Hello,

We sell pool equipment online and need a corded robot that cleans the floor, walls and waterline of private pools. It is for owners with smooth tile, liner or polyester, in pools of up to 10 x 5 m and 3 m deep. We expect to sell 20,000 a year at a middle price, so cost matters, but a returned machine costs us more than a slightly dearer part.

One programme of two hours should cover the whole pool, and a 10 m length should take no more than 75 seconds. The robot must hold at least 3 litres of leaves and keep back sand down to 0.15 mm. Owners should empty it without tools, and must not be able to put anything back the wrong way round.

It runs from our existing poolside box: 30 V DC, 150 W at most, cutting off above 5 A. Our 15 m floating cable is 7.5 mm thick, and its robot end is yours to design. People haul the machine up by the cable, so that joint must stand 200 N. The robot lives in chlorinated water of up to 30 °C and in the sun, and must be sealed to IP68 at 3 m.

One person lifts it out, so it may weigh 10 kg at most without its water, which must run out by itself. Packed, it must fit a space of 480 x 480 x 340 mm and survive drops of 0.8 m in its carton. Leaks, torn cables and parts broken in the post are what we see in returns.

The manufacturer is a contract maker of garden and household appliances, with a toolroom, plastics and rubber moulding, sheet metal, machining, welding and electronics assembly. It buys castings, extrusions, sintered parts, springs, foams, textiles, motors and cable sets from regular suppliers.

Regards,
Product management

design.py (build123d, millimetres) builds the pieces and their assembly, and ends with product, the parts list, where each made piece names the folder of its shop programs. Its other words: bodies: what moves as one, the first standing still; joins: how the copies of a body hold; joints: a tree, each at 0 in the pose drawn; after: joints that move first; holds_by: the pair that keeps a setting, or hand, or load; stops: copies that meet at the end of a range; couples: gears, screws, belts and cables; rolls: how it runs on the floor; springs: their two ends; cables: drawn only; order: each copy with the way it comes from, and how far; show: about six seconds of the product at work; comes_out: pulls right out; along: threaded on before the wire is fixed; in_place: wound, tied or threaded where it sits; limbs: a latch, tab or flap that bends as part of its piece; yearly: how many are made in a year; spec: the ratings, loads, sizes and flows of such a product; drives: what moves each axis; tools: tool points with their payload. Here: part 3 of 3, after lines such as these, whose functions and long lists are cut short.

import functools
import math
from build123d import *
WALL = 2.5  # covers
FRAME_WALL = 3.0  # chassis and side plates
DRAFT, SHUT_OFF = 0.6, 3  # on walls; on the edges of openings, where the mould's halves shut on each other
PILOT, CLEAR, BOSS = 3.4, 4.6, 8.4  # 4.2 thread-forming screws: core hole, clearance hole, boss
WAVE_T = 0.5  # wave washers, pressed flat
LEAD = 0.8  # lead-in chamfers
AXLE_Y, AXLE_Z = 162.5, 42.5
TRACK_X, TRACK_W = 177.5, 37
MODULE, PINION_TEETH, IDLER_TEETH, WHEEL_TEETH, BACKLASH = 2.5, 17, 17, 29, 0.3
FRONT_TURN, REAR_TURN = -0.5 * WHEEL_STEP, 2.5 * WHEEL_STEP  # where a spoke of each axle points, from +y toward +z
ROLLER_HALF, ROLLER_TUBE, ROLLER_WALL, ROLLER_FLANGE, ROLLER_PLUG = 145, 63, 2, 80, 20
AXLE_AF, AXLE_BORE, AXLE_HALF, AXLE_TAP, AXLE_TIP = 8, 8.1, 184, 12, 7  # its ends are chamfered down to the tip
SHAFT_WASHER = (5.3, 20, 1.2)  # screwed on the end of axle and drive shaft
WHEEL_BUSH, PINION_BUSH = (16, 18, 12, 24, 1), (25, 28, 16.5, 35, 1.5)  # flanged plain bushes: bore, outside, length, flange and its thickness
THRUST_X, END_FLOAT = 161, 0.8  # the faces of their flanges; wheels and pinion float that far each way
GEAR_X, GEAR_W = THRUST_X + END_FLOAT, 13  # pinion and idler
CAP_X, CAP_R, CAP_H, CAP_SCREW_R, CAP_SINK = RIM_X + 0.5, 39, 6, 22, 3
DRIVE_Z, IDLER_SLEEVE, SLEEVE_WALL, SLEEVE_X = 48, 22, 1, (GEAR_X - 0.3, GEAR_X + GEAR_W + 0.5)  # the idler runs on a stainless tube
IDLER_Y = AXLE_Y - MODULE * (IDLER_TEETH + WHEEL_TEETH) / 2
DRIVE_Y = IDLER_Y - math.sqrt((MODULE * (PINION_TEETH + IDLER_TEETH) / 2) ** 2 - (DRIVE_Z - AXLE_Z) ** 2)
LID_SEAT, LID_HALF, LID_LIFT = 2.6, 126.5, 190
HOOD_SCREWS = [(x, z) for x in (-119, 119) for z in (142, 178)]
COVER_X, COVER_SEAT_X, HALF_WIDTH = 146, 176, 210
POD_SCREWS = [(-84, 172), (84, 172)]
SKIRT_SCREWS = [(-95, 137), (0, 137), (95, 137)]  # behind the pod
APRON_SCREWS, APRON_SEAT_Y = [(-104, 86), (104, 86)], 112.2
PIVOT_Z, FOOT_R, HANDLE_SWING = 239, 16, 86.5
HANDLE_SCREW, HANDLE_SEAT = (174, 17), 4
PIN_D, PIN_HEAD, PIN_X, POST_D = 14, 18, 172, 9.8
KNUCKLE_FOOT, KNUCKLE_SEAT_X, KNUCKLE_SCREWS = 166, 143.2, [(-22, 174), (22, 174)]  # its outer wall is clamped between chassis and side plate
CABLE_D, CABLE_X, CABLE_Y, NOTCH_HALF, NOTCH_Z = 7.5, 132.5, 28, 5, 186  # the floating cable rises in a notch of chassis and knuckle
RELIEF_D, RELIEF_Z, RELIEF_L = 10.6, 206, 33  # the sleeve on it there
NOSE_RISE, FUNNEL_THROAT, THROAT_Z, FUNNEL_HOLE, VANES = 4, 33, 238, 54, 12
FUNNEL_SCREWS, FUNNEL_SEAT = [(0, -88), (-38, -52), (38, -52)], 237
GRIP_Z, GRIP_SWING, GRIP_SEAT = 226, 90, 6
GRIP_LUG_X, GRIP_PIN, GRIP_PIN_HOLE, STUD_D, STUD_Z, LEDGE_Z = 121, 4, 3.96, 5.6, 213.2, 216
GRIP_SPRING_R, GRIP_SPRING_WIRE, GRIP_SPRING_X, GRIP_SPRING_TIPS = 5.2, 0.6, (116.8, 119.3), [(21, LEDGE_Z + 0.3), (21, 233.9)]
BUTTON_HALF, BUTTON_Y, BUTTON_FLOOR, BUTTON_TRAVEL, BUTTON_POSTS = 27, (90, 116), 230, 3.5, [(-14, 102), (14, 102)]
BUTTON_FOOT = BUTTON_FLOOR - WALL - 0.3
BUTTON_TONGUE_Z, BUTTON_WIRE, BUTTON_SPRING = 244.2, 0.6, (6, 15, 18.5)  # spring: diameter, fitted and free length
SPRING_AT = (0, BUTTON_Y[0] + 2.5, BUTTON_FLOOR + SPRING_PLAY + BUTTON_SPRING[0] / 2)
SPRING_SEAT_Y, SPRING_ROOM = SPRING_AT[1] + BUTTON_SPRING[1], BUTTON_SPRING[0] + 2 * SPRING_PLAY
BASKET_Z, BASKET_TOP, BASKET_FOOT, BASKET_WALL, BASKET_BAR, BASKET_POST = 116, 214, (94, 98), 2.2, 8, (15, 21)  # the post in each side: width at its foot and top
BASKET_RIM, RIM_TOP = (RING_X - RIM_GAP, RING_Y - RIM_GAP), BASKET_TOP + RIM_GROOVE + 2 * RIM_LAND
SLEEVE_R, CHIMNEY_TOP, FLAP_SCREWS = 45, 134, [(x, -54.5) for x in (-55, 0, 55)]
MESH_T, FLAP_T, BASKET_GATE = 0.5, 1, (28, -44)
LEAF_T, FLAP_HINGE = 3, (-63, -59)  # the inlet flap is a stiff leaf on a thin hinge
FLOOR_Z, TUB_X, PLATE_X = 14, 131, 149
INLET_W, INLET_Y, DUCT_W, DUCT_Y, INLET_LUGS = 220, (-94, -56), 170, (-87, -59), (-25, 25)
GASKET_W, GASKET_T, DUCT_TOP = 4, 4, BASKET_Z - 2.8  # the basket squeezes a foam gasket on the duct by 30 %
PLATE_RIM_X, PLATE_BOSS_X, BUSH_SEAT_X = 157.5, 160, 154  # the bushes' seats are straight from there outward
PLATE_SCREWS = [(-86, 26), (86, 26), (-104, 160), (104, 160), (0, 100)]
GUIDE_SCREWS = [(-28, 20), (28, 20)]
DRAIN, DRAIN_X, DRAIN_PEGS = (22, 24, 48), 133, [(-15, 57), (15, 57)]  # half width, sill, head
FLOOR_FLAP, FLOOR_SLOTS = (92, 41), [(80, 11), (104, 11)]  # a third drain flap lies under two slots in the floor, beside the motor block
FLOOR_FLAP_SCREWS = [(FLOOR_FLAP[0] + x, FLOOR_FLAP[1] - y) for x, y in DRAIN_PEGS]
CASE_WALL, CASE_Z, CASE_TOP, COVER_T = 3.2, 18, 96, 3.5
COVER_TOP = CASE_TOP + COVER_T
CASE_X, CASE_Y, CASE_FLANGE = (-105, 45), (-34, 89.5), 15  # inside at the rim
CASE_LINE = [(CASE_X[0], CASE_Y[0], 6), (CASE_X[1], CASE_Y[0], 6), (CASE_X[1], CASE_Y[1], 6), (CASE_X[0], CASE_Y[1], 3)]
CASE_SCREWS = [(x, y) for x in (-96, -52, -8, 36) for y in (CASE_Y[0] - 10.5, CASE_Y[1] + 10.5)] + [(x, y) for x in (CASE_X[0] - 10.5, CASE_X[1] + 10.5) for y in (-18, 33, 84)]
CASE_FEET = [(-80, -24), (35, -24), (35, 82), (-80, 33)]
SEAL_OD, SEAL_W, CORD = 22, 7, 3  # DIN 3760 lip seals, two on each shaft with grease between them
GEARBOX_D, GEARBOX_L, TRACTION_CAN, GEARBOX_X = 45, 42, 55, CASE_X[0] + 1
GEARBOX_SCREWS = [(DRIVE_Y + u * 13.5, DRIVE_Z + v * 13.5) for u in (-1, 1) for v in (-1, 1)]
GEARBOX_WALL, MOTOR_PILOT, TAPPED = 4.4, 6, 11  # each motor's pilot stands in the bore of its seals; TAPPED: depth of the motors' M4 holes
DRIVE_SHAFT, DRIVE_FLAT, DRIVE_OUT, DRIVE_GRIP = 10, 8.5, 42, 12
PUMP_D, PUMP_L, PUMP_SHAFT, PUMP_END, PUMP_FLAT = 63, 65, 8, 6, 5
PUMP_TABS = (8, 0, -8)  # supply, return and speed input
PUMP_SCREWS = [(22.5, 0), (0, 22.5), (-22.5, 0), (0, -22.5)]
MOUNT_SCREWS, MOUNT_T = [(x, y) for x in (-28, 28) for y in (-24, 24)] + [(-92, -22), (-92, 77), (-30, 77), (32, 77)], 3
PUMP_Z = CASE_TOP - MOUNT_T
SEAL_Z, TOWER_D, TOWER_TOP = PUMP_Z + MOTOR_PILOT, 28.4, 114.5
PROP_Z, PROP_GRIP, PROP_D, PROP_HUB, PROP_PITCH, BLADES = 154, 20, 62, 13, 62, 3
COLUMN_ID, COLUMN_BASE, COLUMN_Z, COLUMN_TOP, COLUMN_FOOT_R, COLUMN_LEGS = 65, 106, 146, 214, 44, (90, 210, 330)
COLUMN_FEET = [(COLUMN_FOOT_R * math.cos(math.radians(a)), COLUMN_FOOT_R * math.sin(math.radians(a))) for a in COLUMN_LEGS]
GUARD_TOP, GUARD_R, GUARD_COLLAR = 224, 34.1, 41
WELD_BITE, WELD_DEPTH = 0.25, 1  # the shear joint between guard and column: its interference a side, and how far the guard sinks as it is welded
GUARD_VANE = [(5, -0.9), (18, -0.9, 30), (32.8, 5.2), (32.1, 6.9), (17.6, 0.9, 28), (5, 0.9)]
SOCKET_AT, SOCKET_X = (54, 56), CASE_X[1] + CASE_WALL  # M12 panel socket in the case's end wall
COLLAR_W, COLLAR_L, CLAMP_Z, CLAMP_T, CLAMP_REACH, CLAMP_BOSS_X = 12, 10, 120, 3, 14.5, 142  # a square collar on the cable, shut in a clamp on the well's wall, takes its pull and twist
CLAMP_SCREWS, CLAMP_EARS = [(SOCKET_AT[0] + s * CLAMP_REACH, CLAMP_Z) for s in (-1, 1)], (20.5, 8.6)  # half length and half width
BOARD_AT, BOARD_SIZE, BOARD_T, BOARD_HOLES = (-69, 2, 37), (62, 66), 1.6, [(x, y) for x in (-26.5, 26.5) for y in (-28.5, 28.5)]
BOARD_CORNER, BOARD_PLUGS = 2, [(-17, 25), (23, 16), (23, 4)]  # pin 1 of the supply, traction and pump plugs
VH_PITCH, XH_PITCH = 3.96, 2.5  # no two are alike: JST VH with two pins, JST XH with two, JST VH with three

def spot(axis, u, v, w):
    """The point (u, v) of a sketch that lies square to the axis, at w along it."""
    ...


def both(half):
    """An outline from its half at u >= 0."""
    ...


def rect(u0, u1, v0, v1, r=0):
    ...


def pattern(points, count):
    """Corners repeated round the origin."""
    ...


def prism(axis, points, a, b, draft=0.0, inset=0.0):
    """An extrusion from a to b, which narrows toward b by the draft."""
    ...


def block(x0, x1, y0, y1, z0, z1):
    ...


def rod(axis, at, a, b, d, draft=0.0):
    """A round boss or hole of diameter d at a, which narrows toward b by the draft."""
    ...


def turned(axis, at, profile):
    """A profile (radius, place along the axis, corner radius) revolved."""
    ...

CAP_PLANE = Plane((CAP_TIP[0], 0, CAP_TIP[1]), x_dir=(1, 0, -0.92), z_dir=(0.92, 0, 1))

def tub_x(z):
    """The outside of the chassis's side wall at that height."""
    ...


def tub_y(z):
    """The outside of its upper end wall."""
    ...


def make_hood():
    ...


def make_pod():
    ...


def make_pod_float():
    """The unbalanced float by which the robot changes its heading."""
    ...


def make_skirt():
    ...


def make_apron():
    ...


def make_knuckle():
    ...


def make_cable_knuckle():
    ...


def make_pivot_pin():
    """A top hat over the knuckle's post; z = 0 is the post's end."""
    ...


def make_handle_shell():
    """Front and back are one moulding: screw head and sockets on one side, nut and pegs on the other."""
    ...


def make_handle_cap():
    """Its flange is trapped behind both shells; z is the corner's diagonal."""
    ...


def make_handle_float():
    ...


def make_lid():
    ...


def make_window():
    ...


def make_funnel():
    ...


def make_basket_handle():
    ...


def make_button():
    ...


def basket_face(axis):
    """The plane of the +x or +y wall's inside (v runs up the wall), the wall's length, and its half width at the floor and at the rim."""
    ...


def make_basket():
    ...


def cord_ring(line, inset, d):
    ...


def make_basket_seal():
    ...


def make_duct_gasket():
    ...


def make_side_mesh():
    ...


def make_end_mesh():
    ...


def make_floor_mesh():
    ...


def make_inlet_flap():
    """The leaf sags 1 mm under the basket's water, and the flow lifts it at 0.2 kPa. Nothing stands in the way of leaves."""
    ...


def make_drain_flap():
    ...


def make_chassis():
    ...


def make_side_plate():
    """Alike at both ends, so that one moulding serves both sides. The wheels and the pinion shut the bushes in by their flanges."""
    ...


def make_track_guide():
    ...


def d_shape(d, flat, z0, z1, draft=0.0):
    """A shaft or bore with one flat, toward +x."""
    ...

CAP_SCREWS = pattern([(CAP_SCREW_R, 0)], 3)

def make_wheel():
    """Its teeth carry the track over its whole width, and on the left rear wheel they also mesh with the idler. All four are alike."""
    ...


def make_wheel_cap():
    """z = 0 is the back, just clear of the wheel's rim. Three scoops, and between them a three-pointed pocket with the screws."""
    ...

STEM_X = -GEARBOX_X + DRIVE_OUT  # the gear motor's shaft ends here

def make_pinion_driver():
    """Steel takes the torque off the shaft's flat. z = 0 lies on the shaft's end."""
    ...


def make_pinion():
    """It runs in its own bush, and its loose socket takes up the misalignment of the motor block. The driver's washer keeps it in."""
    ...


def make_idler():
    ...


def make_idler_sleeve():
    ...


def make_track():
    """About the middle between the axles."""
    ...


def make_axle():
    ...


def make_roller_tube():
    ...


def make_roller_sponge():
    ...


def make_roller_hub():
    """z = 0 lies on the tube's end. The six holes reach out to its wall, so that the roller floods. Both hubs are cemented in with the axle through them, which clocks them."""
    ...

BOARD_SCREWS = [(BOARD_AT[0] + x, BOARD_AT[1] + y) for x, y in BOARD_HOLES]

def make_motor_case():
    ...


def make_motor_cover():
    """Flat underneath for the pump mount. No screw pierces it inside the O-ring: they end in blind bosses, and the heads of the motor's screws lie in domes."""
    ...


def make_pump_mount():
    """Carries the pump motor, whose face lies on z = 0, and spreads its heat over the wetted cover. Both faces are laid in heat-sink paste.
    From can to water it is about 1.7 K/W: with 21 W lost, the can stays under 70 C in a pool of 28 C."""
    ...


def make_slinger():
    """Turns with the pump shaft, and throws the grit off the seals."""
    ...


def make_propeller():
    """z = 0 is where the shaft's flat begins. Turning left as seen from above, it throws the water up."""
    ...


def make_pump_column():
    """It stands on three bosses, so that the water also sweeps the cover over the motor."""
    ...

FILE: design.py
def make_pump_guard():
    """The collar goes down round the column, and its step melts over the rim until z = 0 lies on it. It is drawn before the weld"""
    r, top = COLUMN_ID / 2 - 0.4, GUARD_TOP - COLUMN_TOP
    step = r + WALL - WELD_BITE
    with BuildPart() as guard:
        add(turned("z", (0, 0), [(r, 0), (step, 0), (step, -WELD_DEPTH), (r + WALL + 0.1, -WELD_DEPTH), (r + WALL + 0.2, -4), (r + WALL + 2.2, -4), (r + WALL + 2.3, 0), (GUARD_COLLAR, 0), (GUARD_COLLAR - 0.1, WALL, 1), (GUARD_R + 0.1, WALL + 0.5), (GUARD_R, top, 1), (r + 0.2, top)]))
        with PolarLocations(0, VANES):
            add(prism("z", GUARD_VANE, 0, top - 1, 1))
        add(turned("z", (0, 0), [(0, top - 2), (4.8, top - 2), (5, 0), (7.2, 0), (7, top, 1), (0, top)]))
    return guard.part


def clamp_pocket(depth):
    return prism("z", rect(-COLLAR_W / 2, COLLAR_W / 2, -COLLAR_L / 2, COLLAR_L / 2, 0.5), 0, COLLAR_W + 0.2 + depth, SHUT_OFF if depth == WALL else DRAFT, -0.3 - depth)


def clamp_slot():
    r = CABLE_D / 2 + 0.2
    return prism("y", both([(r + 0.15, -1), (r, COLLAR_W / 2 + r, r - 0.1)]), -COLLAR_L, COLLAR_L)


def make_cable_clamp():
    """The cable runs along y; z = 0 lies on the well's wall."""
    x, y = CLAMP_EARS
    with BuildPart() as clamp:
        add(prism("z", rect(-x, x, -y, y, 4), 0, CLAMP_T, 1))
        add(clamp_pocket(WALL))
        add([clamp_pocket(0), clamp_slot()], mode=Mode.SUBTRACT)
        with GridLocations(2 * CLAMP_REACH, 0, 2, 1):
            Cylinder(CLEAR / 2, 3 * CLAMP_T, mode=Mode.SUBTRACT)
    return clamp.part


def make_control_board():
    with BuildPart() as board:
        with BuildSketch():
            RectangleRounded(*BOARD_SIZE, BOARD_CORNER)
            with Locations(*BOARD_HOLES):
                Circle(1.6, mode=Mode.SUBTRACT)
        extrude(amount=BOARD_T)
    return board.part


def make_button_spring():
    d, fitted, _ = BUTTON_SPRING
    with BuildPart() as spring:
        with BuildSketch():
            Circle(d / 2)
            Circle(d / 2 - BUTTON_WIRE, mode=Mode.SUBTRACT)
        extrude(amount=fitted)
    return spring.part


# ---------------------------------------------------------------- bought pieces

def make_screw(d, length, head, high, point):
    """Pan head with a cross recess; the shank points down."""
    with BuildPart() as screw:
        add(turned("z", (0, 0), [(0, -length), (d / 2 - (0.4 * d if point > 1 else point), -length), (d / 2, point - length), (d / 2, 0), (head / 2, 0), (head / 2, high * 0.8, high * 0.35), (head * 0.2, high), (0, high)]))
        with Locations((0, 0, high)):
            Box(head * 0.5, head * 0.12, high * 1.1, mode=Mode.SUBTRACT)
            Box(head * 0.12, head * 0.5, high * 1.1, mode=Mode.SUBTRACT)
    return screw.part


def make_ring(bore, outside, thick):
    with BuildPart() as ring:
        with BuildSketch():
            Circle(outside / 2)
            Circle(bore / 2, mode=Mode.SUBTRACT)
        extrude(amount=thick)
    return ring.part

def make_nut():
    with BuildPart() as nut:
        with BuildSketch():
            RegularPolygon(3.5, 6, major_radius=False)
        extrude(amount=3.2)
        add(rod("z", (0, 0), 3.2, 5, 6.6, 15))
        Cylinder(2, 12, mode=Mode.SUBTRACT)
    return nut.part


def make_bush(bore, outside, length, flange, t):
    """The flange seats on z = 0."""
    with BuildPart() as bush:
        add(turned("z", (0, 0), [(bore / 2, t), (flange / 2, t), (flange / 2, 0), (outside / 2, 0), (outside / 2, t + LEAD * t - length), (outside / 2 - 0.4 * t, t - length), (bore / 2, t - length)]))
    return bush.part


def make_shaft_seal(shaft):
    """The sprung lip faces +z, the water."""
    r, h, w = shaft / 2, (SEAL_OD - shaft) / 2, SEAL_W
    ring = [(0.93, 0), (1, 0.1), (1, 0.9), (0.93, 1), (0.76, 1), (0.72, 0.95), (0.72, 0.28)]
    lip = [(0.3, 0.28), (0.25, 0.42), (0.3, 0.56), (0.38, 0.62), (0.38, 0.88), (0.3, 0.95), (0.23, 0.95), (0, 0.72), (0.205, 0.28), (0.22, 0)]
    with BuildPart() as seal:
        add(turned("z", (0, 0), [(r + a * h, b * w) for a, b in ring] + [(r + a * w, b * w) for a, b in lip]))
    return seal.part


def make_case_o_ring():
    return cord_ring(CASE_LINE, -3.8, CORD)


def terminals(radius, z):
    return [block(s * radius - 0.25, s * radius + 0.25, -2, 2, z - 5, z + 1) for s in (1, -1)]


def make_traction_motor():
    """Planetary gearbox and brushed motor; the flange lies on z = 0."""
    end = -GEARBOX_L - TRACTION_CAN
    r = GEARBOX_D / 2
    with BuildPart() as motor:
        add(turned("z", (0, 0), [(DRIVE_SHAFT / 2 + 0.1, MOTOR_PILOT), (SEAL_OD / 2 - 0.05, MOTOR_PILOT, 0.5), (SEAL_OD / 2 - 0.05, 0), (r, 0, 0.5), (r, -GEARBOX_L), (r - 1.5, -GEARBOX_L), (r - 1.5, end, 2),
                                 (7, end), (7, end - 2), (0, end - 2), (0, -10), (DRIVE_SHAFT / 2 + 0.1, -10)]))
        add(terminals(14, end))
        add([rod("z", (y - DRIVE_Y, z - DRIVE_Z), 0, -TAPPED, 4) for y, z in GEARBOX_SCREWS], mode=Mode.SUBTRACT)
    return motor.part


def make_traction_shaft():
    """Its end is chamfered and its flat runs out in a ramp, so that the seals' lips pass unhurt."""
    r, flat, start = DRIVE_SHAFT / 2, DRIVE_FLAT - DRIVE_SHAFT / 2, DRIVE_OUT - DRIVE_GRIP
    with BuildPart() as shaft:
        add(turned("z", (0, 0), [(0, -10), (r, -10), (r, DRIVE_OUT - 1.5), (r - LEAD, DRIVE_OUT), (0, DRIVE_OUT)]))
        add(prism("y", [(flat, DRIVE_OUT), (flat, start), (r + 0.5, start - 4), (r + 0.5, DRIVE_OUT)], -r, r), mode=Mode.SUBTRACT)
        add(rod("z", (0, 0), DRIVE_OUT, DRIVE_OUT - TAPPED, 4), mode=Mode.SUBTRACT)
    return shaft.part


def make_pump_motor():
    """Brushless, with an outer rotor and its driver in a closed steel case."""
    r = PUMP_D / 2
    with BuildPart() as motor:
        add(turned("z", (0, 0), [(PUMP_SHAFT / 2 + 0.1, MOTOR_PILOT), (SEAL_OD / 2 - 0.05, MOTOR_PILOT, 0.5), (SEAL_OD / 2 - 0.05, 0), (r - 0.5, 0, 1), (r - 0.5, -8), (r, -8), (r, 8 - PUMP_L), (r - 0.5, 8 - PUMP_L), (r - 0.5, -PUMP_L, 2),
                                 (12, -PUMP_L), (12, -PUMP_L - 2), (0, -PUMP_L - 2), (0, -12), (PUMP_SHAFT / 2 + 0.1, -12)]))
        add([block(-r - 4, -r + 2, y - 2, y + 2, -6, -5.5) for y in PUMP_TABS])  # terminals
        add([rod("z", at, 0, -TAPPED, 4) for at in PUMP_SCREWS], mode=Mode.SUBTRACT)
    return motor.part


def make_pump_shaft():
    """It runs in the motor's own two ball bearings. A cone leads the seals' lips up from its thin end."""
    shoulder, r = PROP_Z - PUMP_Z, PUMP_SHAFT / 2
    with BuildPart() as shaft:
        add([turned("z", (0, 0), [(0, -12), (r, -12), (r, shoulder - 3), (PUMP_END / 2, shoulder), (0, shoulder)]), d_shape(PUMP_END, PUMP_FLAT, shoulder, shoulder + PROP_GRIP)])
        add(rod("z", (0, 0), shoulder + PROP_GRIP, shoulder + PROP_GRIP - 8, 3), mode=Mode.SUBTRACT)
    return shaft.part


def make_socket():
    """M12 panel socket with an M16 neck; its flange lies on z = 0."""
    with BuildPart() as socket:
        add(turned("z", (0, 0), [(0, -15), (8, -15), (8, 0), (10, 0), (10, 4, 0.5), (6, 4), (6, -5), (4.2, -5), (4.2, 3), (0, 3)]))
        add([rod("z", at, -15, -19, 1.6) for at in pattern([(1.95, 1.95)], 4)])
    return socket.part


def make_socket_nut():
    with BuildPart() as nut:
        with BuildSketch():
            RegularPolygon(9.5, 6, major_radius=False)
            Circle(8, mode=Mode.SUBTRACT)
        extrude(amount=3)
    return nut.part


PLUG_L = 46


def make_plug():
    """Moulded on the floating cable; z = 0 lies on the socket's face."""
    with BuildPart() as plug:
        add(turned("z", (0, 0), [(4.4, -8), (6, -8), (6, 0), (7.5, 0), (7.5, 12), (6.5, 12), (7.2, 14), (7, 32), (5, 34), (4.5, PLUG_L), (0, PLUG_L), (0, 0), (4.4, 0)]))
    return plug.part


def make_bend_relief():
    """Moulded on the floating cable. It fills the notch, and its thin end takes the bending."""
    r, bore = RELIEF_D / 2, CABLE_D / 2
    with BuildPart() as sleeve:
        add(turned("z", (0, 0), [(bore, 0), (r, 0, 0.8), (r, RELIEF_L - 11), (bore + 0.7, RELIEF_L), (bore, RELIEF_L)]))
    return sleeve.part


def make_cable_collar():
    """Moulded on the floating cable, which runs along y; z = 0 lies on the well's wall."""
    with BuildPart() as collar:
        add(prism("y", rect(-COLLAR_W / 2, COLLAR_W / 2, 0, COLLAR_W, 1), -COLLAR_L / 2, COLLAR_L / 2))
        add(rod("y", (0, COLLAR_W / 2), -COLLAR_L, COLLAR_L, CABLE_D), mode=Mode.SUBTRACT)
    return collar.part


def make_pin():
    with BuildPart() as pin:
        add(rod("z", (0, 0), 0, 12, GRIP_PIN))
        chamfer(pin.edges().filter_by(GeomType.CIRCLE), 0.4)
    return pin.part


def grip_spring_legs():
    """Root and tip of the leg on the lid's ledge, and of the leg under the basket handle."""
    for s, x, (y, z) in zip((-1, 1), GRIP_SPRING_X, GRIP_SPRING_TIPS):
        a = math.atan2(z - GRIP_Z, y) + s * math.acos(GRIP_SPRING_R / math.hypot(y, z - GRIP_Z))
        yield Vector(x, GRIP_SPRING_R * math.cos(a), GRIP_Z + GRIP_SPRING_R * math.sin(a)), Vector(x, y, z)


def make_grip_spring():
    r, w = GRIP_SPRING_R, GRIP_SPRING_WIRE / 2
    with BuildPart() as spring:
        add(turned("x", (0, GRIP_Z), rect(r - w - 0.02, r + w + 0.02, GRIP_SPRING_X[0] - w - 0.02, GRIP_SPRING_X[1] + w + 0.02)))
        add([Solid.make_cylinder(w, (tip - root).length, Plane(root, z_dir=tip - root)) for root, tip in grip_spring_legs()])
    return spring.part


# ---------------------------------------------------------------- where the copies lie

SIDES = (1, -1)
AXLES = ((-AXLE_Y, FRONT_TURN), (AXLE_Y, REAR_TURN))
IDLER_TURN = ((180 - REAR_TURN) * WHEEL_TEETH + 180) / IDLER_TEETH
MESH_ANGLE = math.degrees(math.atan2(DRIVE_Z - AXLE_Z, DRIVE_Y - IDLER_Y))
PINION_TURN = MESH_ANGLE + 180 - (IDLER_TURN - MESH_ANGLE) * IDLER_TEETH / PINION_TEETH + 180 / PINION_TEETH
CLAMP_X = tub_x(CLAMP_Z - CLAMP_EARS[1]) - FRAME_WALL  # the well's wall
TURNS = (Rot(0, 0, 0), Rot(0, 0, 180))  # +x or rear, then -x or front


def across(s, x, at, turn=0):
    """At that distance from the middle on side s, with z outward and x turned from +y toward +z."""
    return Plane((s * x, *at), x_dir=(0, math.cos(math.radians(turn)), math.sin(math.radians(turn))), z_dir=(s, 0, 0)).location


def facing(axis, at, w, s):
    """At w along the axis, with z toward its side s: the seat of a screw that comes from there."""
    return Plane(spot(axis, *at, w), z_dir=spot(axis, 0, 0, s)).location


if __name__ == "__main__":
    screw, small_screw = make_screw(4.2, 13, 8, 3.49, 3.36), make_screw(2.9, 9.5, 5.5, 2.41, 2.32)
    long_screw = make_screw(4.2, 19, 8, 3.49, 3.36)
    m3x8, m4x12, m4x16 = make_screw(3, 8, 5.6, 2.4, 0.36), make_screw(4, 12, 8, 3.1, 0.48), make_screw(4, 16, 8, 3.1, 0.48)
    drive_seal, pump_seal, shaft_washer = make_shaft_seal(DRIVE_SHAFT), make_shaft_seal(PUMP_SHAFT), make_ring(*SHAFT_WASHER)
    hood, apron, pod, skirt, plate, guide = make_hood(), make_apron(), make_pod(), make_skirt(), make_side_plate(), make_track_guide()
    wheel, cap, track, bush, axle = make_wheel(), make_wheel_cap(), make_track(), make_bush(*WHEEL_BUSH), make_axle()
    roller_tube, sponge, hub, drain_flap = make_roller_tube(), make_roller_sponge(), make_roller_hub(), make_drain_flap()
    shell, corner, foam, pivot_pin, nut = make_handle_shell(), make_handle_cap(), make_handle_float(), make_pivot_pin(), make_nut()
    side_mesh, end_mesh, pin = make_side_mesh(), make_end_mesh(), make_pin()
    wave_washer, sealing_washer, small_washer = make_ring(4.3, 9, WAVE_T), make_ring(4.2, 8, 1), make_ring(3.2, 9, 0.8)
    pivot, drive = Pos(0, 0, PIVOT_Z), (DRIVE_Y, DRIVE_Z)
    assembly = Compound(children=[
        Pos(0, 0, 0) * make_chassis(),  # Chassis-1
        Pos(0, 0, DUCT_TOP) * make_duct_gasket(),  # Duct gasket-1
        *[place * drain_flap for place in (*(turn * across(1, DRAIN_X, (0, 0)) for turn in TURNS), Pos(*FLOOR_FLAP, FLOOR_Z) * Rot(180, 0, 0))],  # Drain flap
        *[facing("z", at, FLOOR_Z - FLAP_T, -1) * small_washer for at in FLOOR_FLAP_SCREWS],  # Floor flap washer
        *[facing("z", at, FLOOR_Z - FLAP_T - 0.8, -1) * small_screw for at in FLOOR_FLAP_SCREWS],  # Floor flap screw
        *[turn * plate for turn in TURNS],  # Side plate
        *[turn * facing("x", at, PLATE_X + FRAME_WALL, 1) * screw for turn in TURNS for at in PLATE_SCREWS],  # Side plate screw
        *[turn * guide for turn in TURNS],  # Track guide
        *[turn * facing("x", at, PLATE_BOSS_X + WALL, 1) * screw for turn in TURNS for at in GUIDE_SCREWS],  # Guide screw
        *[across(s, THRUST_X - WHEEL_BUSH[-1], (y, AXLE_Z)) * bush for y, _ in AXLES for s in SIDES],  # Wheel bush
        across(-1, THRUST_X - PINION_BUSH[-1], drive) * make_bush(*PINION_BUSH),  # Pinion bush-1
        *[turn * apron for turn in TURNS],  # Apron
        *[turn * facing("y", at, APRON_SEAT_Y + 2, 1) * small_screw for turn in TURNS for at in APRON_SCREWS],  # Apron screw
        *[turn * skirt for turn in TURNS],  # Skirt
        *[turn * facing("x", at, PLATE_BOSS_X + WALL, 1) * screw for turn in TURNS for at in SKIRT_SCREWS],  # Skirt screw
        Pos(0, 0, 0) * make_pod_float(),  # Pod float-1
        *[turn * pod for turn in TURNS],  # Pod
        *[turn * facing("x", at, COVER_SEAT_X - 3, -1) * screw for turn in TURNS for at in POD_SCREWS],  # Pod screw
        *[turn * hood for turn in TURNS],  # Hood
        *[turn * facing("y", at, tub_y(at[1]) - FRAME_WALL, -1) * screw for turn in TURNS for at in HOOD_SCREWS],  # Hood screw
        TURNS[0] * make_cable_knuckle(),  # Cable knuckle-1
        TURNS[1] * make_knuckle(),  # Knuckle-1
        *[turn * facing("x", at, PLATE_X + FRAME_WALL, 1) * long_screw for turn in TURNS for at in KNUCKLE_SCREWS],  # Knuckle screw
        *[across(s, PIN_X, (0, PIVOT_Z)) * pivot_pin for s in SIDES],  # Pivot pin
        *[across(s, PIN_X + WALL, (0, PIVOT_Z)) * screw for s in SIDES],  # Pivot screw

        *[across(1, 0, (y, AXLE_Z), a) * axle for y, a in AXLES],  # Axle
        *[across(1, 0, (y, AXLE_Z), a) * roller_tube for y, a in AXLES],  # Roller tube
        *[across(1, 0, (y, AXLE_Z), a) * sponge for y, a in AXLES],  # Roller sponge
        *[across(s, ROLLER_HALF, (y, AXLE_Z), a) * hub for y, a in AXLES for s in SIDES],  # Roller hub
        *[across(s, 0, (y, AXLE_Z), a) * wheel for y, a in AXLES for s in SIDES],  # Wheel
        *[across(s, AXLE_HALF, (y, AXLE_Z), a) * shaft_washer for y, a in AXLES for s in SIDES],  # Axle washer
        *[across(s, AXLE_HALF + SHAFT_WASHER[2], (y, AXLE_Z), a) * wave_washer for y, a in AXLES for s in SIDES],  # Wheel washer
        *[across(s, AXLE_HALF + SHAFT_WASHER[2] + WAVE_T, (y, AXLE_Z), a) * m4x12 for y, a in AXLES for s in SIDES],  # Wheel screw
        *[across(s, CAP_X, (y, AXLE_Z), a) * cap for y, a in AXLES for s in SIDES],  # Wheel cap
        *[across(s, CAP_X + 2 - CAP_SINK, (y, AXLE_Z), a) * Pos(*at) * small_screw for y, a in AXLES for s in SIDES for at in CAP_SCREWS],  # Cap screw
        *[Pos(s * TRACK_X, 0, AXLE_Z) * track for s in SIDES],  # Track
        across(-1, 0, (IDLER_Y, AXLE_Z), IDLER_TURN) * make_idler(),  # Idler gear-1
        across(-1, sum(SLEEVE_X) / 2, (IDLER_Y, AXLE_Z)) * make_idler_sleeve(),  # Idler sleeve-1
        across(-1, SLEEVE_X[1], (IDLER_Y, AXLE_Z)) * make_ring(5.3, 25, 1.5),  # Idler washer-1
        across(-1, SLEEVE_X[1] + 1.5, (IDLER_Y, AXLE_Z)) * screw,  # Idler screw-1
        across(-1, 0, drive, PINION_TURN) * make_pinion(),  # Pinion-1
        across(-1, STEM_X, drive, PINION_TURN) * make_pinion_driver(),  # Pinion driver-1
        across(-1, STEM_X, drive) * shaft_washer,  # Driver washer-1
        across(-1, STEM_X + SHAFT_WASHER[2], drive) * wave_washer,  # Pinion washer-1
        across(-1, STEM_X + SHAFT_WASHER[2] + WAVE_T, drive) * make_screw(4, 10, 8, 3.1, 0.48),  # Pinion screw-1

        Pos(0, 0, 0) * make_motor_case(),  # Motor case-1
        *[facing("z", at, FLOOR_Z, -1) * screw for at in CASE_FEET],  # Foot screw
        across(-1, -GEARBOX_X, drive) * make_traction_motor(),  # Traction gear motor-1
        across(-1, -GEARBOX_X, drive, PINION_TURN) * make_traction_shaft(),  # Traction motor shaft-1
        *[across(-1, MOTOR_PILOT - GEARBOX_X + k * SEAL_W, drive) * drive_seal for k in range(2)],  # Drive shaft seal
        *[across(-1, GEARBOX_WALL - GEARBOX_X, at) * sealing_washer for at in GEARBOX_SCREWS],  # Sealing washer
        *[across(-1, GEARBOX_WALL + 1 - GEARBOX_X, at) * m4x12 for at in GEARBOX_SCREWS],  # Gearbox screw
        across(1, SOCKET_X, SOCKET_AT) * make_socket(),  # Supply socket-1
        across(1, CASE_X[1] - 3.5, SOCKET_AT) * make_socket_nut(),  # Socket nut-1
        across(1, SOCKET_X + 4, SOCKET_AT) * make_plug(),  # Cable plug-1
        Pos(CABLE_X, CABLE_Y, RELIEF_Z) * make_bend_relief(),  # Cable bend relief-1
        across(-1, -CLAMP_X, (SOCKET_AT[0], CLAMP_Z)) * make_cable_collar(),  # Cable collar-1
        across(-1, -CLAMP_X, (SOCKET_AT[0], CLAMP_Z)) * make_cable_clamp(),  # Cable clamp-1
        *[across(-1, CLAMP_T - CLAMP_X, at) * screw for at in CLAMP_SCREWS],  # Clamp screw
        Pos(*BOARD_AT) * make_control_board(),  # Control board-1
        *[Pos(*at, BOARD_AT[2] + BOARD_T) * small_screw for at in BOARD_SCREWS],  # Board screw
        Pos(0, 0, CASE_TOP - 2.3 / 2) * make_case_o_ring(),  # Case O-ring-1
        Pos(0, 0, 0) * make_motor_cover(),  # Motor cover-1
        *[Pos(*at, COVER_TOP) * screw for at in CASE_SCREWS],  # Case screw
        Pos(0, 0, PUMP_Z) * make_pump_motor(),  # Pump motor-1
        Pos(0, 0, PUMP_Z) * make_pump_shaft(),  # Pump motor shaft-1
        Pos(0, 0, PUMP_Z) * make_pump_mount(),  # Pump mount-1
        *[Pos(*at, PUMP_Z + MOUNT_T) * wave_washer for at in PUMP_SCREWS],  # Pump motor washer
        *[Pos(*at, PUMP_Z + MOUNT_T + WAVE_T) * m4x12 for at in PUMP_SCREWS],  # Pump motor screw
        *[facing("z", at, PUMP_Z, -1) * small_screw for at in MOUNT_SCREWS],  # Mount screw
        *[Pos(0, 0, SEAL_Z + k * SEAL_W) * pump_seal for k in range(2)],  # Pump shaft seal
        Pos(0, 0, TOWER_TOP + 1) * make_slinger(),  # Shaft slinger-1
        Pos(0, 0, PROP_Z) * make_propeller(),  # Pump propeller-1
        Pos(0, 0, PROP_Z + PROP_GRIP + WALL) * make_ring(3.2, 7, WAVE_T),  # Propeller washer-1
        Pos(0, 0, PROP_Z + PROP_GRIP + WALL + WAVE_T) * m3x8,  # Propeller screw-1
        Pos(0, 0, 0) * make_pump_column(),  # Pump column-1
        *[Pos(*at, COLUMN_BASE + WALL) * small_screw for at in COLUMN_FEET],  # Column screw
        Pos(0, 0, COLUMN_TOP) * make_pump_guard(),  # Pump guard-1

        *[pivot * turn * shell for turn in TURNS],  # Handle shell
        *[pivot * turn * CAP_PLANE.location * corner for turn in TURNS],  # Handle cap
        *[pivot * turn * foam for turn in TURNS],  # Handle float
        *[pivot * turn * facing("y", (-HANDLE_SCREW[0], HANDLE_SCREW[1]), HANDLE_SEAT, 1) * m4x16 for turn in TURNS],  # Handle screw
        *[pivot * turn * Pos(HANDLE_SCREW[0], HANDLE_SEAT, HANDLE_SCREW[1]) * Rot(-90, 0, 0) * nut for turn in TURNS],  # Handle nut

        Pos(0, 0, 0) * make_lid(),  # Lid-1
        Pos(0, 0, 0) * make_window(),  # Window-1
        Pos(0, 0, 0) * make_funnel(),  # Outlet funnel-1
        *[facing("z", at, FUNNEL_SEAT - 2, -1) * small_screw for at in FUNNEL_SCREWS],  # Funnel screw
        Pos(0, 0, 0) * make_basket_handle(),  # Basket handle-1
        *[across(s, GRIP_LUG_X - 9, (0, GRIP_Z)) * pin for s in SIDES],  # Basket handle pin
        Pos(0, 0, 0) * make_grip_spring(),  # Basket handle spring-1
        Pos(0, 0, 0) * make_button(),  # Release button-1
        Pos(*SPRING_AT) * Rot(-90, 0, 0) * make_button_spring(),  # Button spring-1
        *[facing("z", at, BUTTON_FOOT, -1) * small_washer for at in BUTTON_POSTS],  # Button washer
        *[facing("z", at, BUTTON_FOOT - 0.8, -1) * small_screw for at in BUTTON_POSTS],  # Button screw
        Pos(0, 0, 0) * make_basket(),  # Filter basket-1
        Pos(0, 0, (BASKET_TOP + RIM_TOP) / 2) * make_basket_seal(),  # Basket seal-1
        *[turn * basket_face("x")[0].location * Pos(0, 0, -MESH_T) * side_mesh for turn in TURNS],  # Side mesh
        *[turn * basket_face("y")[0].location * Pos(0, 0, -MESH_T) * end_mesh for turn in TURNS],  # End mesh
        Pos(0, 0, BASKET_Z + BASKET_WALL) * make_floor_mesh(),  # Floor mesh-1
        Pos(0, 0, CHIMNEY_TOP) * make_inlet_flap(),  # Inlet flap-1
        *[Pos(*at, CHIMNEY_TOP + FLAP_T) * small_washer for at in FLAP_SCREWS],  # Flap washer
        *[Pos(*at, CHIMNEY_TOP + FLAP_T + 0.8) * small_screw for at in FLAP_SCREWS],  # Flap screw
    ])


def copies(name, first, last=None):
    """Name-1 to Name-first, or Name-first to Name-last."""
    return [f"{name}-{k}" for k in (range(first, last + 1) if last else range(1, first + 1))]


def made(material, finish, *names, **more):
    return {name: {"folder": name.lower().replace(" ", "_"), "material": material, "finish": finish, **more} for name in names}


def stainless(standard, *names, **more):
    return {name: {"bought": standard, "material": "stainless steel 316", "finish": "stainless steel", **more} for name in names}


def thread(male, d, pitch, at, start, end):
    return {"male": male, "d": d, "pitch": pitch, "from": [*at, start], "to": [*at, end]}


def put(names, way, travel, **more):
    return {"put": [names] if isinstance(names, str) else names, "from": way, "travel": travel, **more}


def axle_copies(k):
    pair = 2 * k - 1, 2 * k
    return [f"Axle-{k}", f"Roller tube-{k}", f"Roller sponge-{k}", *copies("Cap screw", 6 * k - 5, 6 * k), *(c for name in ("Roller hub", "Wheel", "Axle washer", "Wheel washer", "Wheel screw", "Wheel cap") for c in copies(name, *pair))]


def side_steps(k, s):
    """The side plate with its bushes and track guide."""
    out = [s, 0, 0]
    return [put(f"Side plate-{k}", out, 40), put(copies("Side plate screw", 5 * k - 4, 5 * k), out, 45), put([f"Wheel bush-{k}", f"Wheel bush-{k + 2}"] + ["Pinion bush-1"] * (s < 0), out, 40),
            put(f"Track guide-{k}", out, 40), put(copies("Guide screw", 2 * k - 1, 2 * k), out, 50)]


def roller_steps(k, s):
    """The second hub slides in on the axle. The roller is swung in, and its axle pushed through the right side plate."""
    return [{"group": f"roller {k}", "steps": [{"put": [f"Roller tube-{k}"]}, put(f"Roller sponge-{k}", RIGHT, 300), put(f"Roller hub-{2 * k - 1}", RIGHT, 30), put(f"Axle-{k}", LEFT, 400), put(f"Roller hub-{2 * k}", LEFT, 65)]},
            {"put": [f"@roller {k}"], "path": [[-40, 0, 0], [0, s * 100, 0]]}]


def wheel_steps(k, s):
    """Wheels, track and caps of one side, and the covers over them."""
    out = [s, 0, 0]
    return [put([f"Wheel-{k}", f"Wheel-{k + 2}"], out, 60), *(put([f"{name}-{k}", f"{name}-{k + 2}"], out, 30) for name in ("Axle washer", "Wheel washer", "Wheel screw")),
            *(put(f"Idler {name}-1", out, 40) for name in ("sleeve", "gear", "washer", "screw") if s < 0),
            put(f"Track-{k}", out, 50), put([f"Wheel cap-{k}", f"Wheel cap-{k + 2}"], out, 20),
            put(copies("Cap screw", 3 * k - 2, 3 * k) + copies("Cap screw", 3 * k + 4, 3 * k + 6), out, 20), put(f"Skirt-{k}", out, 70), put(copies("Skirt screw", 3 * k - 2, 3 * k), out, 60),
            *[put("Pod float-1", out, 30)] * (s > 0), put(f"Pod-{k}", out, 70), put(copies("Pod screw", 2 * k - 1, 2 * k), [-s, 0, 0], 70)]


UP, DOWN, RIGHT, LEFT, REAR, FRONT = [0, 0, 1], [0, 0, -1], [1, 0, 0], [-1, 0, 0], [0, 1, 0], [0, -1, 0]
WHITE, GREY, BLACK = "#e4e3e8 plastic", "#9a9a96 plastic", "#1b1b1d plastic"
GEAR_MOTOR = "planetary gear motor 45 mm, brushed, 30 V 22 W, 70 rpm, 3 N m, suppressed by chokes and capacitors"
PUMP_MOTOR = "brushless DC motor 63 x 65 mm, outer rotor, with built-in driver and speed input, 30 V 90 W, 2850 rpm, 0.3 N m"
SOCKET = "sealed panel socket M12, 4 pins, 4 A each, IP68, with its nut"
MESHES = [*copies("Side mesh", 2), *copies("End mesh", 2), "Floor mesh-1"]
CABLE_RUN = CLAMP_X - COLLAR_W / 2  # up the well's wall
PLUG_TOP = BOARD_AT[2] + BOARD_T + 8  # where the leads enter the board's keyed plugs
(J1_X, J1_Y), (J2_X, J2_Y), (J3_X, J3_Y) = ((BOARD_AT[0] + x, BOARD_AT[1] + y) for x, y in BOARD_PLUGS)
HEAVY_LEAD, LIGHT_LEAD = 1.9, 1.4  # 1 mm2 for the VH plugs, 0.34 mm2 for the XH plug and the speed input
TRACTION_TABS = GEARBOX_X + GEARBOX_L + TRACTION_CAN + 5


def lead(colour, d, *points):
    """A wire in the motor case, through points (x, y, z, direction)."""
    return {"d": d, "finish": f"{colour} plastic", "through": [["chassis", list(p[:3]), p[3]] for p in points]}


product = {
    "name": "Pool cleaning robot, corded, tracked",
    "yearly": 20000,
    "pieces": {
        **made("ABS", BLACK, "Chassis", "Side plate", "Roller hub", "Wheel cap"),
        **made("ASA", WHITE, "Hood", "Knuckle", "Cable knuckle", "Handle shell", "Lid", "Outlet funnel", "Basket handle"),
        **made("ASA", GREY, "Apron", "Skirt", "Pod"),
        **made("ASA", "#85847f plastic", "Handle cap"),
        **made("PC", "#2b2826 plastic", "Window"),  # smoked and see-through
        **made("PP", BLACK, "Filter basket"),
        **made("PP-GF30", BLACK, "Motor case", "Motor cover", "Pump propeller", "Pump column", "Pump guard", "Cable clamp"),
        **made("aluminium 5052-H32", "aluminium", "Pump mount"),
        **made("sintered stainless steel", "stainless steel", "Pinion driver"),
        **made("stainless steel 316", "stainless steel", "Idler sleeve"),
        **made("rubber EPDM", "black rubber", "Shaft slinger"),
        **made("foam", "black foam", "Duct gasket"),  # soft closed-cell EPDM sponge, self-adhesive
        **made("acetal (POM)", BLACK, "Wheel", "Track guide"),
        **made("acetal (POM)", "white plastic", "Pinion", "Idler gear", "Pivot pin"),
        **made("acetal (POM)", "#77777a plastic", "Release button"),
        **made("TPU", "black rubber", "Track"),
        **made("PVC", "grey plastic", "Roller tube"),
        **made("foam", "#757575 foam", "Roller sponge"),  # open-celled PVA sponge
        **made("foam", "white foam", "Handle float", "Pod float"),  # closed-cell polypropylene bead foam
        **made("fabric", "grey fabric", "Side mesh", "End mesh", "Floor mesh"),  # woven polyester with 100 micron openings, drawn as plain sheet
        **made("silicone", "grey rubber", "Inlet flap", "Drain flap"),
        **made("stainless steel 316", "stainless steel", "Axle", threads=[thread(False, 4, 0.7, (0, 0), s * AXLE_HALF, s * (AXLE_HALF - AXLE_TAP)) for s in SIDES]),
        **made("stainless steel 304", "stainless steel", "Button spring"),
        **made("stainless spring steel 301", "stainless steel", "Basket handle spring", flexible=True),
        **made("FR4", "green", "Control board"),
        **stainless("TAPPING 4.2x13", "Side plate screw", "Guide screw", "Skirt screw", "Pod screw", "Hood screw", "Pivot screw", "Idler screw", "Foot screw", "Case screw", "Clamp screw"),
        **stainless("TAPPING 4.2x19", "Knuckle screw"),
        **stainless("TAPPING 2.9x9.5", "Apron screw", "Cap screw", "Board screw", "Mount screw", "Column screw", "Funnel screw", "Button screw", "Flap screw", "Floor flap screw"),
        **stainless("ISO7045 M4x12", "Wheel screw", "Gearbox screw", "Pump motor screw"),
        **stainless("ISO7045 M4x10", "Pinion screw"),
        **stainless("ISO7045 M4x16", "Handle screw"),
        **stainless("ISO7045 M3x8", "Propeller screw"),
        **stainless("DIN137 M4", "Wheel washer", "Pinion washer", "Pump motor washer"),
        **stainless("DIN137 M3", "Propeller washer"),
        **stainless("ISO10511 M4", "Handle nut"),
        **stainless("grooved pin ISO8745 4 x 12, grooved over half its length, A4", "Basket handle pin", grams=1.2),  # grooves toward the lid; drawn plain
        **stainless("penny washer M5, 25 x 1.5, A4", "Idler washer", grams=5.6),
        **stainless("penny washer M5, 20 x 1.2, A4", "Axle washer", "Driver washer", grams=2.8),
        **stainless("large washer ISO7093 M3, 9 x 0.8, A4", "Button washer", "Flap washer", "Floor flap washer", grams=0.35),
        **stainless("bonded sealing washer M4, 8 x 1, A4 and EPDM", "Sealing washer", grams=0.25),
        "Wheel bush": {"bought": "flanged plain bush 16 x 18 x 12, flange 24, plastic", "material": "filled pa6 with solid lubricant", "finish": "dark grey plastic", "grams": 1.22},
        "Pinion bush": {"bought": "flanged plain bush 25 x 28 x 16.5, flange 35, plastic", "material": "filled pa6 with solid lubricant", "finish": "dark grey plastic", "grams": 3.7},
        "Drive shaft seal": {"bought": "rotary shaft seal 10 x 22 x 7, nbr, stainless spring, pressure lip for 1 bar", "material": "rubber NBR", "finish": "black rubber", "grams": 5},
        "Pump shaft seal": {"bought": "rotary shaft seal 8 x 22 x 7, nbr, stainless spring, pressure lip for 1 bar", "material": "rubber NBR", "finish": "black rubber", "grams": 5.1},
        "Case O-ring": {"bought": "O-ring 175 x 3, EPDM 60 Shore A", "material": "rubber EPDM", "finish": "black rubber", "grams": 4.6},
        "Basket seal": {"bought": "sponge cord ring 280 x 3.5, closed-cell EPDM", "material": "foam", "finish": "black foam", "grams": 4},
        "Traction gear motor": {"bought": GEAR_MOTOR, "material": "steel", "finish": "zinc steel", "grams": 650,
                                "threads": [thread(False, 4, 0.7, (y - DRIVE_Y, z - DRIVE_Z), 0, -TAPPED) for y, z in GEARBOX_SCREWS]},
        **stainless(GEAR_MOTOR, "Traction motor shaft", grams=30, threads=[thread(False, 4, 0.7, (0, 0), DRIVE_OUT, DRIVE_OUT - TAPPED)]),
        "Pump motor": {"bought": PUMP_MOTOR, "material": "steel", "finish": "zinc steel", "grams": 950, "threads": [thread(False, 4, 0.7, at, 0, -TAPPED) for at in PUMP_SCREWS]},
        **stainless(PUMP_MOTOR, "Pump motor shaft", grams=32, threads=[thread(False, 3, 0.5, (0, 0), PROP_Z - PUMP_Z + PROP_GRIP, PROP_Z - PUMP_Z + PROP_GRIP - 8)]),

        **stainless(SOCKET, "Supply socket", grams=21, threads=[thread(True, 16, 1.5, (0, 0), -15, 0), thread(False, 12, 1, (0, 0), -5, 4)]),
        **stainless(SOCKET, "Socket nut", grams=2.8, threads=[thread(False, 16, 1.5, (0, 0), 0, 3)]),
        "Cable plug": {"bought": "sealed cable plug M12, 4 pins, 4 A each, IP68, moulded on the 15 m floating cable", "material": "TPU", "finish": "black plastic", "grams": 22, "threads": [thread(True, 12, 1, (0, 0), -8, 0)]},
        "Cable bend relief": {"bought": "bend relief grommet, moulded on the 15 m floating cable", "material": "TPU", "finish": "light grey plastic", "grams": 1.5},
        "Cable collar": {"bought": "square stop collar 12 x 12 x 10, moulded on the 15 m floating cable", "material": "TPU", "finish": "light grey plastic", "grams": 1.2},
    },
    "bodies": {
        "chassis": ["Chassis-1"],
        "front roller": axle_copies(1),
        "rear roller": axle_copies(2),
        "idler gear": ["Idler gear-1"],
        "pinion": ["Traction motor shaft-1", "Pinion driver-1", "Pinion-1", "Driver washer-1", "Pinion washer-1", "Pinion screw-1"],
        "propeller": ["Pump motor shaft-1", "Shaft slinger-1", "Pump propeller-1", "Propeller washer-1", "Propeller screw-1"],
        "float handle": [c for name in ("Handle shell", "Handle cap", "Handle float", "Handle screw", "Handle nut") for c in copies(name, 2)],
        "lid with basket": ["Lid-1", "Window-1", "Outlet funnel-1", *copies("Funnel screw", 3), *copies("Basket handle pin", 2), "Basket handle spring-1", "Button spring-1", "Filter basket-1", "Basket seal-1", *MESHES, "Inlet flap-1",
                            *copies("Flap washer", 3), *copies("Flap screw", 3)],
        "basket handle": ["Basket handle-1"],
        "release button": ["Release button-1", *copies("Button washer", 2), *copies("Button screw", 2)],
    },
    "joins": [
        *([f"Wheel bush-{k + 1}", f"Side plate-{k % 2 + 1}", "press"] for k in range(4)), ["Pinion bush-1", "Side plate-2", "press"],
        *([f"Roller hub-{k + 1}", f"Roller tube-{k // 2 + 1}", "glue"] for k in range(4)),
        *([f"Roller sponge-{k}", f"Roller tube-{k}", "press"] for k in (1, 2)),
        *([f"Drain flap-{k}", "Chassis-1", "press"] for k in (1, 2)), ["Pod float-1", "Side plate-1", "press"], ["Duct gasket-1", "Chassis-1", "glue"],
        *([c, "Motor case-1", "press"] for c in copies("Drive shaft seal", 2)), *([c, "Motor cover-1", "press"] for c in copies("Pump shaft seal", 2)),  # their rubber rims are 0.2 larger than drawn
        ["Shaft slinger-1", "Pump motor shaft-1", "press"],
        ["Pump guard-1", "Pump column-1", "weld"],  # ultrasonic, in a shear joint
        ["Handle shell-1", "Handle shell-2", "press"],  # six pegs in hexagon sockets
        ["Window-1", "Lid-1", "glue"], *([c, "Lid-1", "press"] for c in copies("Basket handle pin", 2)),
        ["Filter basket-1", "Lid-1", "snap"],  # the user squeezes its sides and takes it off to empty it; it has no joint of its own
        *([c, "Filter basket-1", "weld"] for c in MESHES),  # the frame is melted into the weave by a hot die
    ],
    "joints": [
        {"name": "traction", "type": "hinge", "on": "chassis", "moves": "pinion", "at": [-GEAR_X, DRIVE_Y, DRIVE_Z], "axis": RIGHT},
        {"name": "idler", "type": "hinge", "on": "chassis", "moves": "idler gear", "at": [-GEAR_X, IDLER_Y, AXLE_Z], "axis": RIGHT},
        {"name": "rear axle", "type": "hinge", "on": "chassis", "moves": "rear roller", "at": [0, AXLE_Y, AXLE_Z], "axis": RIGHT},
        {"name": "front axle", "type": "hinge", "on": "chassis", "moves": "front roller", "at": [0, -AXLE_Y, AXLE_Z], "axis": RIGHT},
        {"name": "pump", "type": "hinge", "on": "chassis", "moves": "propeller", "at": [0, 0, PROP_Z], "axis": UP},
        {"name": "handle", "type": "hinge", "on": "chassis", "moves": "float handle", "at": [0, 0, PIVOT_Z], "axis": RIGHT, "range": [-HANDLE_SWING, HANDLE_SWING], "holds_by": "posed"},  # in water its floats hold it up
        {"name": "lid", "type": "slide", "on": "chassis", "moves": "lid with basket", "at": [0, 0, GRIP_Z], "axis": UP, "range": [0, LID_LIFT], "comes_out": True, "holds_by": "hand",
         "after": {"button": BUTTON_TRAVEL, "grip": GRIP_SWING, "handle": -HANDLE_SWING}},
        {"name": "grip", "type": "hinge", "on": "lid with basket", "moves": "basket handle", "at": [0, 0, GRIP_Z], "axis": RIGHT, "range": [0, GRIP_SWING], "after": {"button": BUTTON_TRAVEL}},
        {"name": "button", "type": "slide", "on": "lid with basket", "moves": "release button", "at": [0, BUTTON_POSTS[0][1], BUTTON_FLOOR], "axis": REAR, "range": [0, BUTTON_TRAVEL]},
    ],
    "stops": [
        *({"joint": "handle", "at": s * HANDLE_SWING, "between": ["Handle shell-1" if s < 0 else "Handle shell-2", "Pod-1"]} for s in SIDES),
        {"joint": "lid", "at": 0, "between": ["Lid-1", "Hood-1"]},
        {"joint": "grip", "at": GRIP_SWING, "between": ["Basket handle-1", "Lid-1"]},
        *({"joint": "button", "at": at, "between": ["Release button-1", "Lid-1"]} for at in (0, BUTTON_TRAVEL)),
    ],
    "couples": [
        {"follows": "idler", "drive": "traction", "ratio": -PINION_TEETH / IDLER_TEETH, "between": ["Idler gear-1", "Pinion-1"]},
        {"follows": "rear axle", "drive": "idler", "ratio": -IDLER_TEETH / WHEEL_TEETH, "between": ["Wheel-4", "Idler gear-1"]},
        *({"follows": "front axle", "drive": "rear axle", "between": [f"Wheel-{k}", f"Wheel-{k + 2}"], "belt": f"Track-{k}"} for k in (1, 2)),
    ],
    "rolls": {"along": FRONT, "wheels": [["front axle", "Roller sponge-1"], ["rear axle", "Roller sponge-2"]], "driven_by": "rear axle"},  # the tracks bear on the floor too
    # Both tracks turn together. The robot changes its heading by its unbalanced float and by reversing after random times: under water it weighs
    # 5.4 N, and the one pod float sets that weight 100 mm to the left. At each wall the left track slips more, the robot slews as it climbs,
    # and it backs down on to the floor on a new line. The jet (7.3 N at 16 m3/h) and the inlet's suction hold it to the wall, which takes 7 N.
    "drives": [
        {"joint": "traction", "by": ["Traction gear motor-1", "Traction motor shaft-1"], "rated": 3, "peak": 4.5, "speed": 420},
        {"joint": "pump", "by": ["Pump motor-1", "Pump motor shaft-1"], "rated": 0.3, "peak": 0.4, "speed": 17100},
    ],
    "tools": [{"on": "Filter basket-1", "at": [0, 60, BASKET_Z + BASKET_WALL], "payload_kg": 1}],
    "springs": [
        {"copy": "Button spring-1", "from": ["release button", list(SPRING_AT)], "to": ["lid with basket", [0, SPRING_SEAT_Y, SPRING_AT[2]]]},
        {"copy": "Basket handle spring-1", "from": ["lid with basket", [GRIP_SPRING_X[0], *GRIP_SPRING_TIPS[0]]], "to": ["basket handle", [GRIP_SPRING_X[1], *GRIP_SPRING_TIPS[1]]]},
    ],
    "limbs": [
        {"name": "inlet flap", "of": "Inlet flap-1", "box": [[-95, -95, -1], [95, sum(FLAP_HINGE) / 2, LEAF_T + 1]], "at": [0, sum(FLAP_HINGE) / 2, CHIMNEY_TOP + FLAP_T], "axis": LEFT, "range": [0, 60]},
        *({"name": f"drain flap {k}", "of": f"Drain flap-{k}", "box": [[-30, 10, -1], [30, DRAIN[2] + 3, 2]], "at": [s * (DRAIN_X + FLAP_T), 0, DRAIN[2] + 3], "axis": [0, -s, 0], "range": [0, 24]}
          for k, s in enumerate(SIDES, 1)),
        {"name": "drain flap 3", "of": "Drain flap-3", "box": [[-30, 10, -1], [30, DRAIN[2] + 3, 2]], "at": [FLOOR_FLAP[0], FLOOR_FLAP[1] - DRAIN[2] - 3, FLOOR_Z - FLAP_T], "axis": LEFT, "range": [0, 15]},
    ],
    # Rails. 30 V from the poolside box (left out; its button is the stop, and it cuts off above 5 A) by the floating cable, two contacts of the socket
    # for each pole, two leads to J1 and a 6.3 A fuse, which backs that cut-off. 5 V, 10 mA, from the board's regulator, for controller and sensors.
    # Traction motor: 1.1 A, limited to 1.6 A (4.5 N m), from the DRV8870 bridge and its 0.2 ohm shunt by J2 and two leads.
    # Pump motor: 3.7 A at its rating, about 2.2 A at the 0.17 N m of propeller and seals, by J3: supply, return through a 20 milliohm shunt, and a 5 V speed
    # signal for its built-in driver, which stops it when that is low. The three leads have a loop that lets the cover be lifted off. No brake, no encoder.
    # The controller reads both shunts, two tilt switches (nose up, tail up) and a thermistor. It reverses on a wall or a stall, throttles the pump
    # to keep the sum under 5 A, and stops on a jam, on air or above 70 C; its program is left out
    "cables": [
        *(lead(colour, HEAVY_LEAD, (SOCKET_X - 19, SOCKET_AT[0], SOCKET_AT[1] + s * 1.95, LEFT), (19 + 2 * s, SOCKET_AT[0], 68, UP), (6, 52, 82 - 2 * s, LEFT), (-68, 42, 82 - 2 * s, LEFT),
               (J1_X + VH_PITCH * (s < 0), J1_Y, 60, DOWN), (J1_X + VH_PITCH * (s < 0), J1_Y, PLUG_TOP, DOWN)) for colour, s in (("red", 1), ("black", -1))),
        *(lead(colour, LIGHT_LEAD, (TRACTION_TABS, DRIVE_Y + s * 14, DRIVE_Z, RIGHT), (8, DRIVE_Y + s * 14, DRIVE_Z + 11, UP), (-8, 54 + 7 * s, 75 + s, LEFT), (-32, 42 + 3 * s, 75 + s, [-1, -1, 0]),
               (J2_X, J2_Y + XH_PITCH * (s > 0), 56, DOWN), (J2_X, J2_Y + XH_PITCH * (s > 0), PLUG_TOP, DOWN)) for colour, s in (("blue", 1), ("white", -1))),
        *(lead(colour, d, (-PUMP_D / 2 - 4, y, PUMP_Z - 5.75, LEFT), (-86, y, PUMP_Z - 7, LEFT), (-96, y, PUMP_Z - 17, DOWN), (-86, y, PUMP_Z - 27, RIGHT), (J3_X - 11, y, PUMP_Z - 27, RIGHT),
               (J3_X, J3_Y - VH_PITCH * k, PLUG_TOP + 6, DOWN), (J3_X, J3_Y - VH_PITCH * k, PLUG_TOP, DOWN))
          for k, (y, colour, d) in enumerate(zip(PUMP_TABS, ("red", "black", "yellow"), (HEAVY_LEAD, HEAVY_LEAD, LIGHT_LEAD)))),
        {"d": CABLE_D, "finish": "light grey plastic", "through": [
            ["chassis", [SOCKET_X + 4 + PLUG_L, *SOCKET_AT], RIGHT], ["chassis", [CABLE_RUN, SOCKET_AT[0], SOCKET_AT[1] + 26], UP],
            ["chassis", [CABLE_RUN, SOCKET_AT[0], CLAMP_Z + COLLAR_L / 2], UP], ["chassis", [CABLE_RUN + 2, CABLE_Y, NOTCH_Z - 7], UP],
            *(["chassis", [CABLE_X, CABLE_Y, z], UP] for z in (RELIEF_Z, RELIEF_Z + RELIEF_L)), ["chassis", [CABLE_X, CABLE_Y + 25, RELIEF_Z + RELIEF_L + 25], REAR]]},
    ],
    "order": [
        {"put": ["Chassis-1"]},
        put("Drain flap-1", RIGHT, 25), put("Drain flap-2", LEFT, 25), put("Duct gasket-1", UP, 130),
        put("Drain flap-3", DOWN, 25), put(copies("Floor flap washer", 2), DOWN, 25), put(copies("Floor flap screw", 2), DOWN, 30),
        {"group": "motor block", "steps": [
            {"put": ["Motor case-1"]},
            {"put": ["Traction gear motor-1", "Traction motor shaft-1"], "path": [[DRIVE_OUT + 1, 0, 0], [0, 0, 90]]},
            put(copies("Sealing washer", 4), LEFT, 30), put(copies("Gearbox screw", 4), LEFT, 45), *(put(c, LEFT, 45) for c in copies("Drive shaft seal", 2)),
            put("Supply socket-1", RIGHT, 40), {"put": ["Socket nut-1"], "path": [[-20, 0, 0], [0, 0, 60]]},
            put("Control board-1", UP, 70), put(copies("Board screw", 4), UP, 75), put("Case O-ring-1", UP, 10),
            {"group": "pump", "steps": [
                {"put": ["Motor cover-1"]},
                {"group": "pump motor", "steps": [{"put": ["Pump motor-1", "Pump motor shaft-1"]}, put("Pump mount-1", UP, 95),
                                                  put(copies("Pump motor washer", 4), UP, 95), put(copies("Pump motor screw", 4), UP, 100)]},
                put("@pump motor", DOWN, 95), put(copies("Mount screw", len(MOUNT_SCREWS)), DOWN, 75), *(put(c, UP, 80) for c in copies("Pump shaft seal", 2)), put("Shaft slinger-1", UP, 65)]},
            put("@pump", UP, 80), put(copies("Case screw", 14), UP, 90),
            put("Pump propeller-1", UP, 25), put("Propeller washer-1", UP, 10), put("Propeller screw-1", UP, 15),
            {"group": "column", "steps": [{"put": ["Pump column-1"]}, put("Pump guard-1", UP, 10)]}, put("@column", UP, 90), put(copies("Column screw", 3), UP, 20)]},
        {"put": ["@motor block"], "path": [[20, 0, 0], [0, 0, 250]]},
        put(copies("Foot screw", 4), DOWN, 20),
        put("Apron-1", REAR, 60), put("Apron-2", FRONT, 60), put(copies("Apron screw", 2), REAR, 60), put(copies("Apron screw", 3, 4), FRONT, 60),
        *side_steps(1, 1), *roller_steps(1, -1), *roller_steps(2, 1), put("Pinion driver-1", LEFT, 20), *side_steps(2, -1),
        put("Pinion-1", LEFT, 50), *(put(c, LEFT, 45) for c in ("Driver washer-1", "Pinion washer-1", "Pinion screw-1")),
        put("Cable knuckle-1", UP, 80), put("Knuckle-1", UP, 80), put(copies("Knuckle screw", 2), RIGHT, 30), put(copies("Knuckle screw", 3, 4), LEFT, 30),
        *wheel_steps(1, 1), *wheel_steps(2, -1),
        put("Hood-1", REAR, 180), put("Hood-2", FRONT, 180), put(copies("Hood screw", 4), FRONT, 25), put(copies("Hood screw", 5, 8), REAR, 25),
        {"put": ["Cable plug-1"], "path": [[12, 0, 0], [0, 0, 220]]}, put("Cable bend relief-1", LEFT, 20), put("Cable collar-1", LEFT, 20), put("Cable clamp-1", LEFT, 20), put(copies("Clamp screw", 2), LEFT, 25),
        put("Pivot pin-1", RIGHT, 30), put("Pivot pin-2", LEFT, 30), put("Pivot screw-1", RIGHT, 20), put("Pivot screw-2", LEFT, 20),
        {"group": "lid with basket", "steps": [
            {"put": ["Filter basket-1"]}, {"put": ["Basket seal-1"], "in_place": "opened"}, *(put(c, UP, 120) for c in MESHES), put("Inlet flap-1", UP, 95), put(copies("Flap washer", 3), UP, 95), put(copies("Flap screw", 3), UP, 100),
            {"group": "lid", "steps": [
                {"put": ["Lid-1"]}, put("Window-1", UP, 30), put("Outlet funnel-1", UP, 50), put(copies("Funnel screw", 3), DOWN, 60),
                put("Basket handle spring-1", RIGHT, 20), put("Basket handle-1", UP, 50), put("Basket handle pin-1", RIGHT, 20), put("Basket handle pin-2", LEFT, 20),
                put("Button spring-1", UP, 25), put("Release button-1", UP, 30), put(copies("Button washer", 2), DOWN, 40), put(copies("Button screw", 2), DOWN, 50)]},  # the button is set down over the spring's free end and drawn back into its slots
            put("@lid", UP, 40)]},
        put("@lid with basket", UP, LID_LIFT),
        {"group": "rear shell", "steps": [{"put": ["Handle shell-1"]}, put("Handle nut-1", REAR, 20), put(copies("Handle cap", 2), FRONT, 60), put(copies("Handle float", 2), FRONT, 60)]},
        put("@rear shell", REAR, 60), put("Handle shell-2", FRONT, 60), put("Handle nut-2", FRONT, 20), put("Handle screw-1", REAR, 30), put("Handle screw-2", FRONT, 30),
    ],
    "show": [
        {"move": {"traction": 630, "pump": 3600, "inlet flap": 50, "handle": -25}, "seconds": 1.7},
        {"move": {"traction": 0, "pump": 7200, "inlet flap": 0, "handle": 25}, "seconds": 1.7},
        {"move": {"handle": -HANDLE_SWING, "button": BUTTON_TRAVEL}, "seconds": 1},
        {"move": {"grip": GRIP_SWING}, "seconds": 0.6},
        {"move": {"lid": LID_LIFT}, "seconds": 1.2},
    ],
    "spec": {"size": [420, 410, None], "grams": 9000, "volts": 30, "watts": 150, "ip": 68, "depth_m": 3,
             "flows": [{"of": "water", "bar": 0.05, "in": [0, sum(INLET_Y) / 2, FLOOR_Z + 2], "out": [0, 20, THROAT_Z + 8], "open": {"inlet flap": 50}, "bore": 15}]},
}
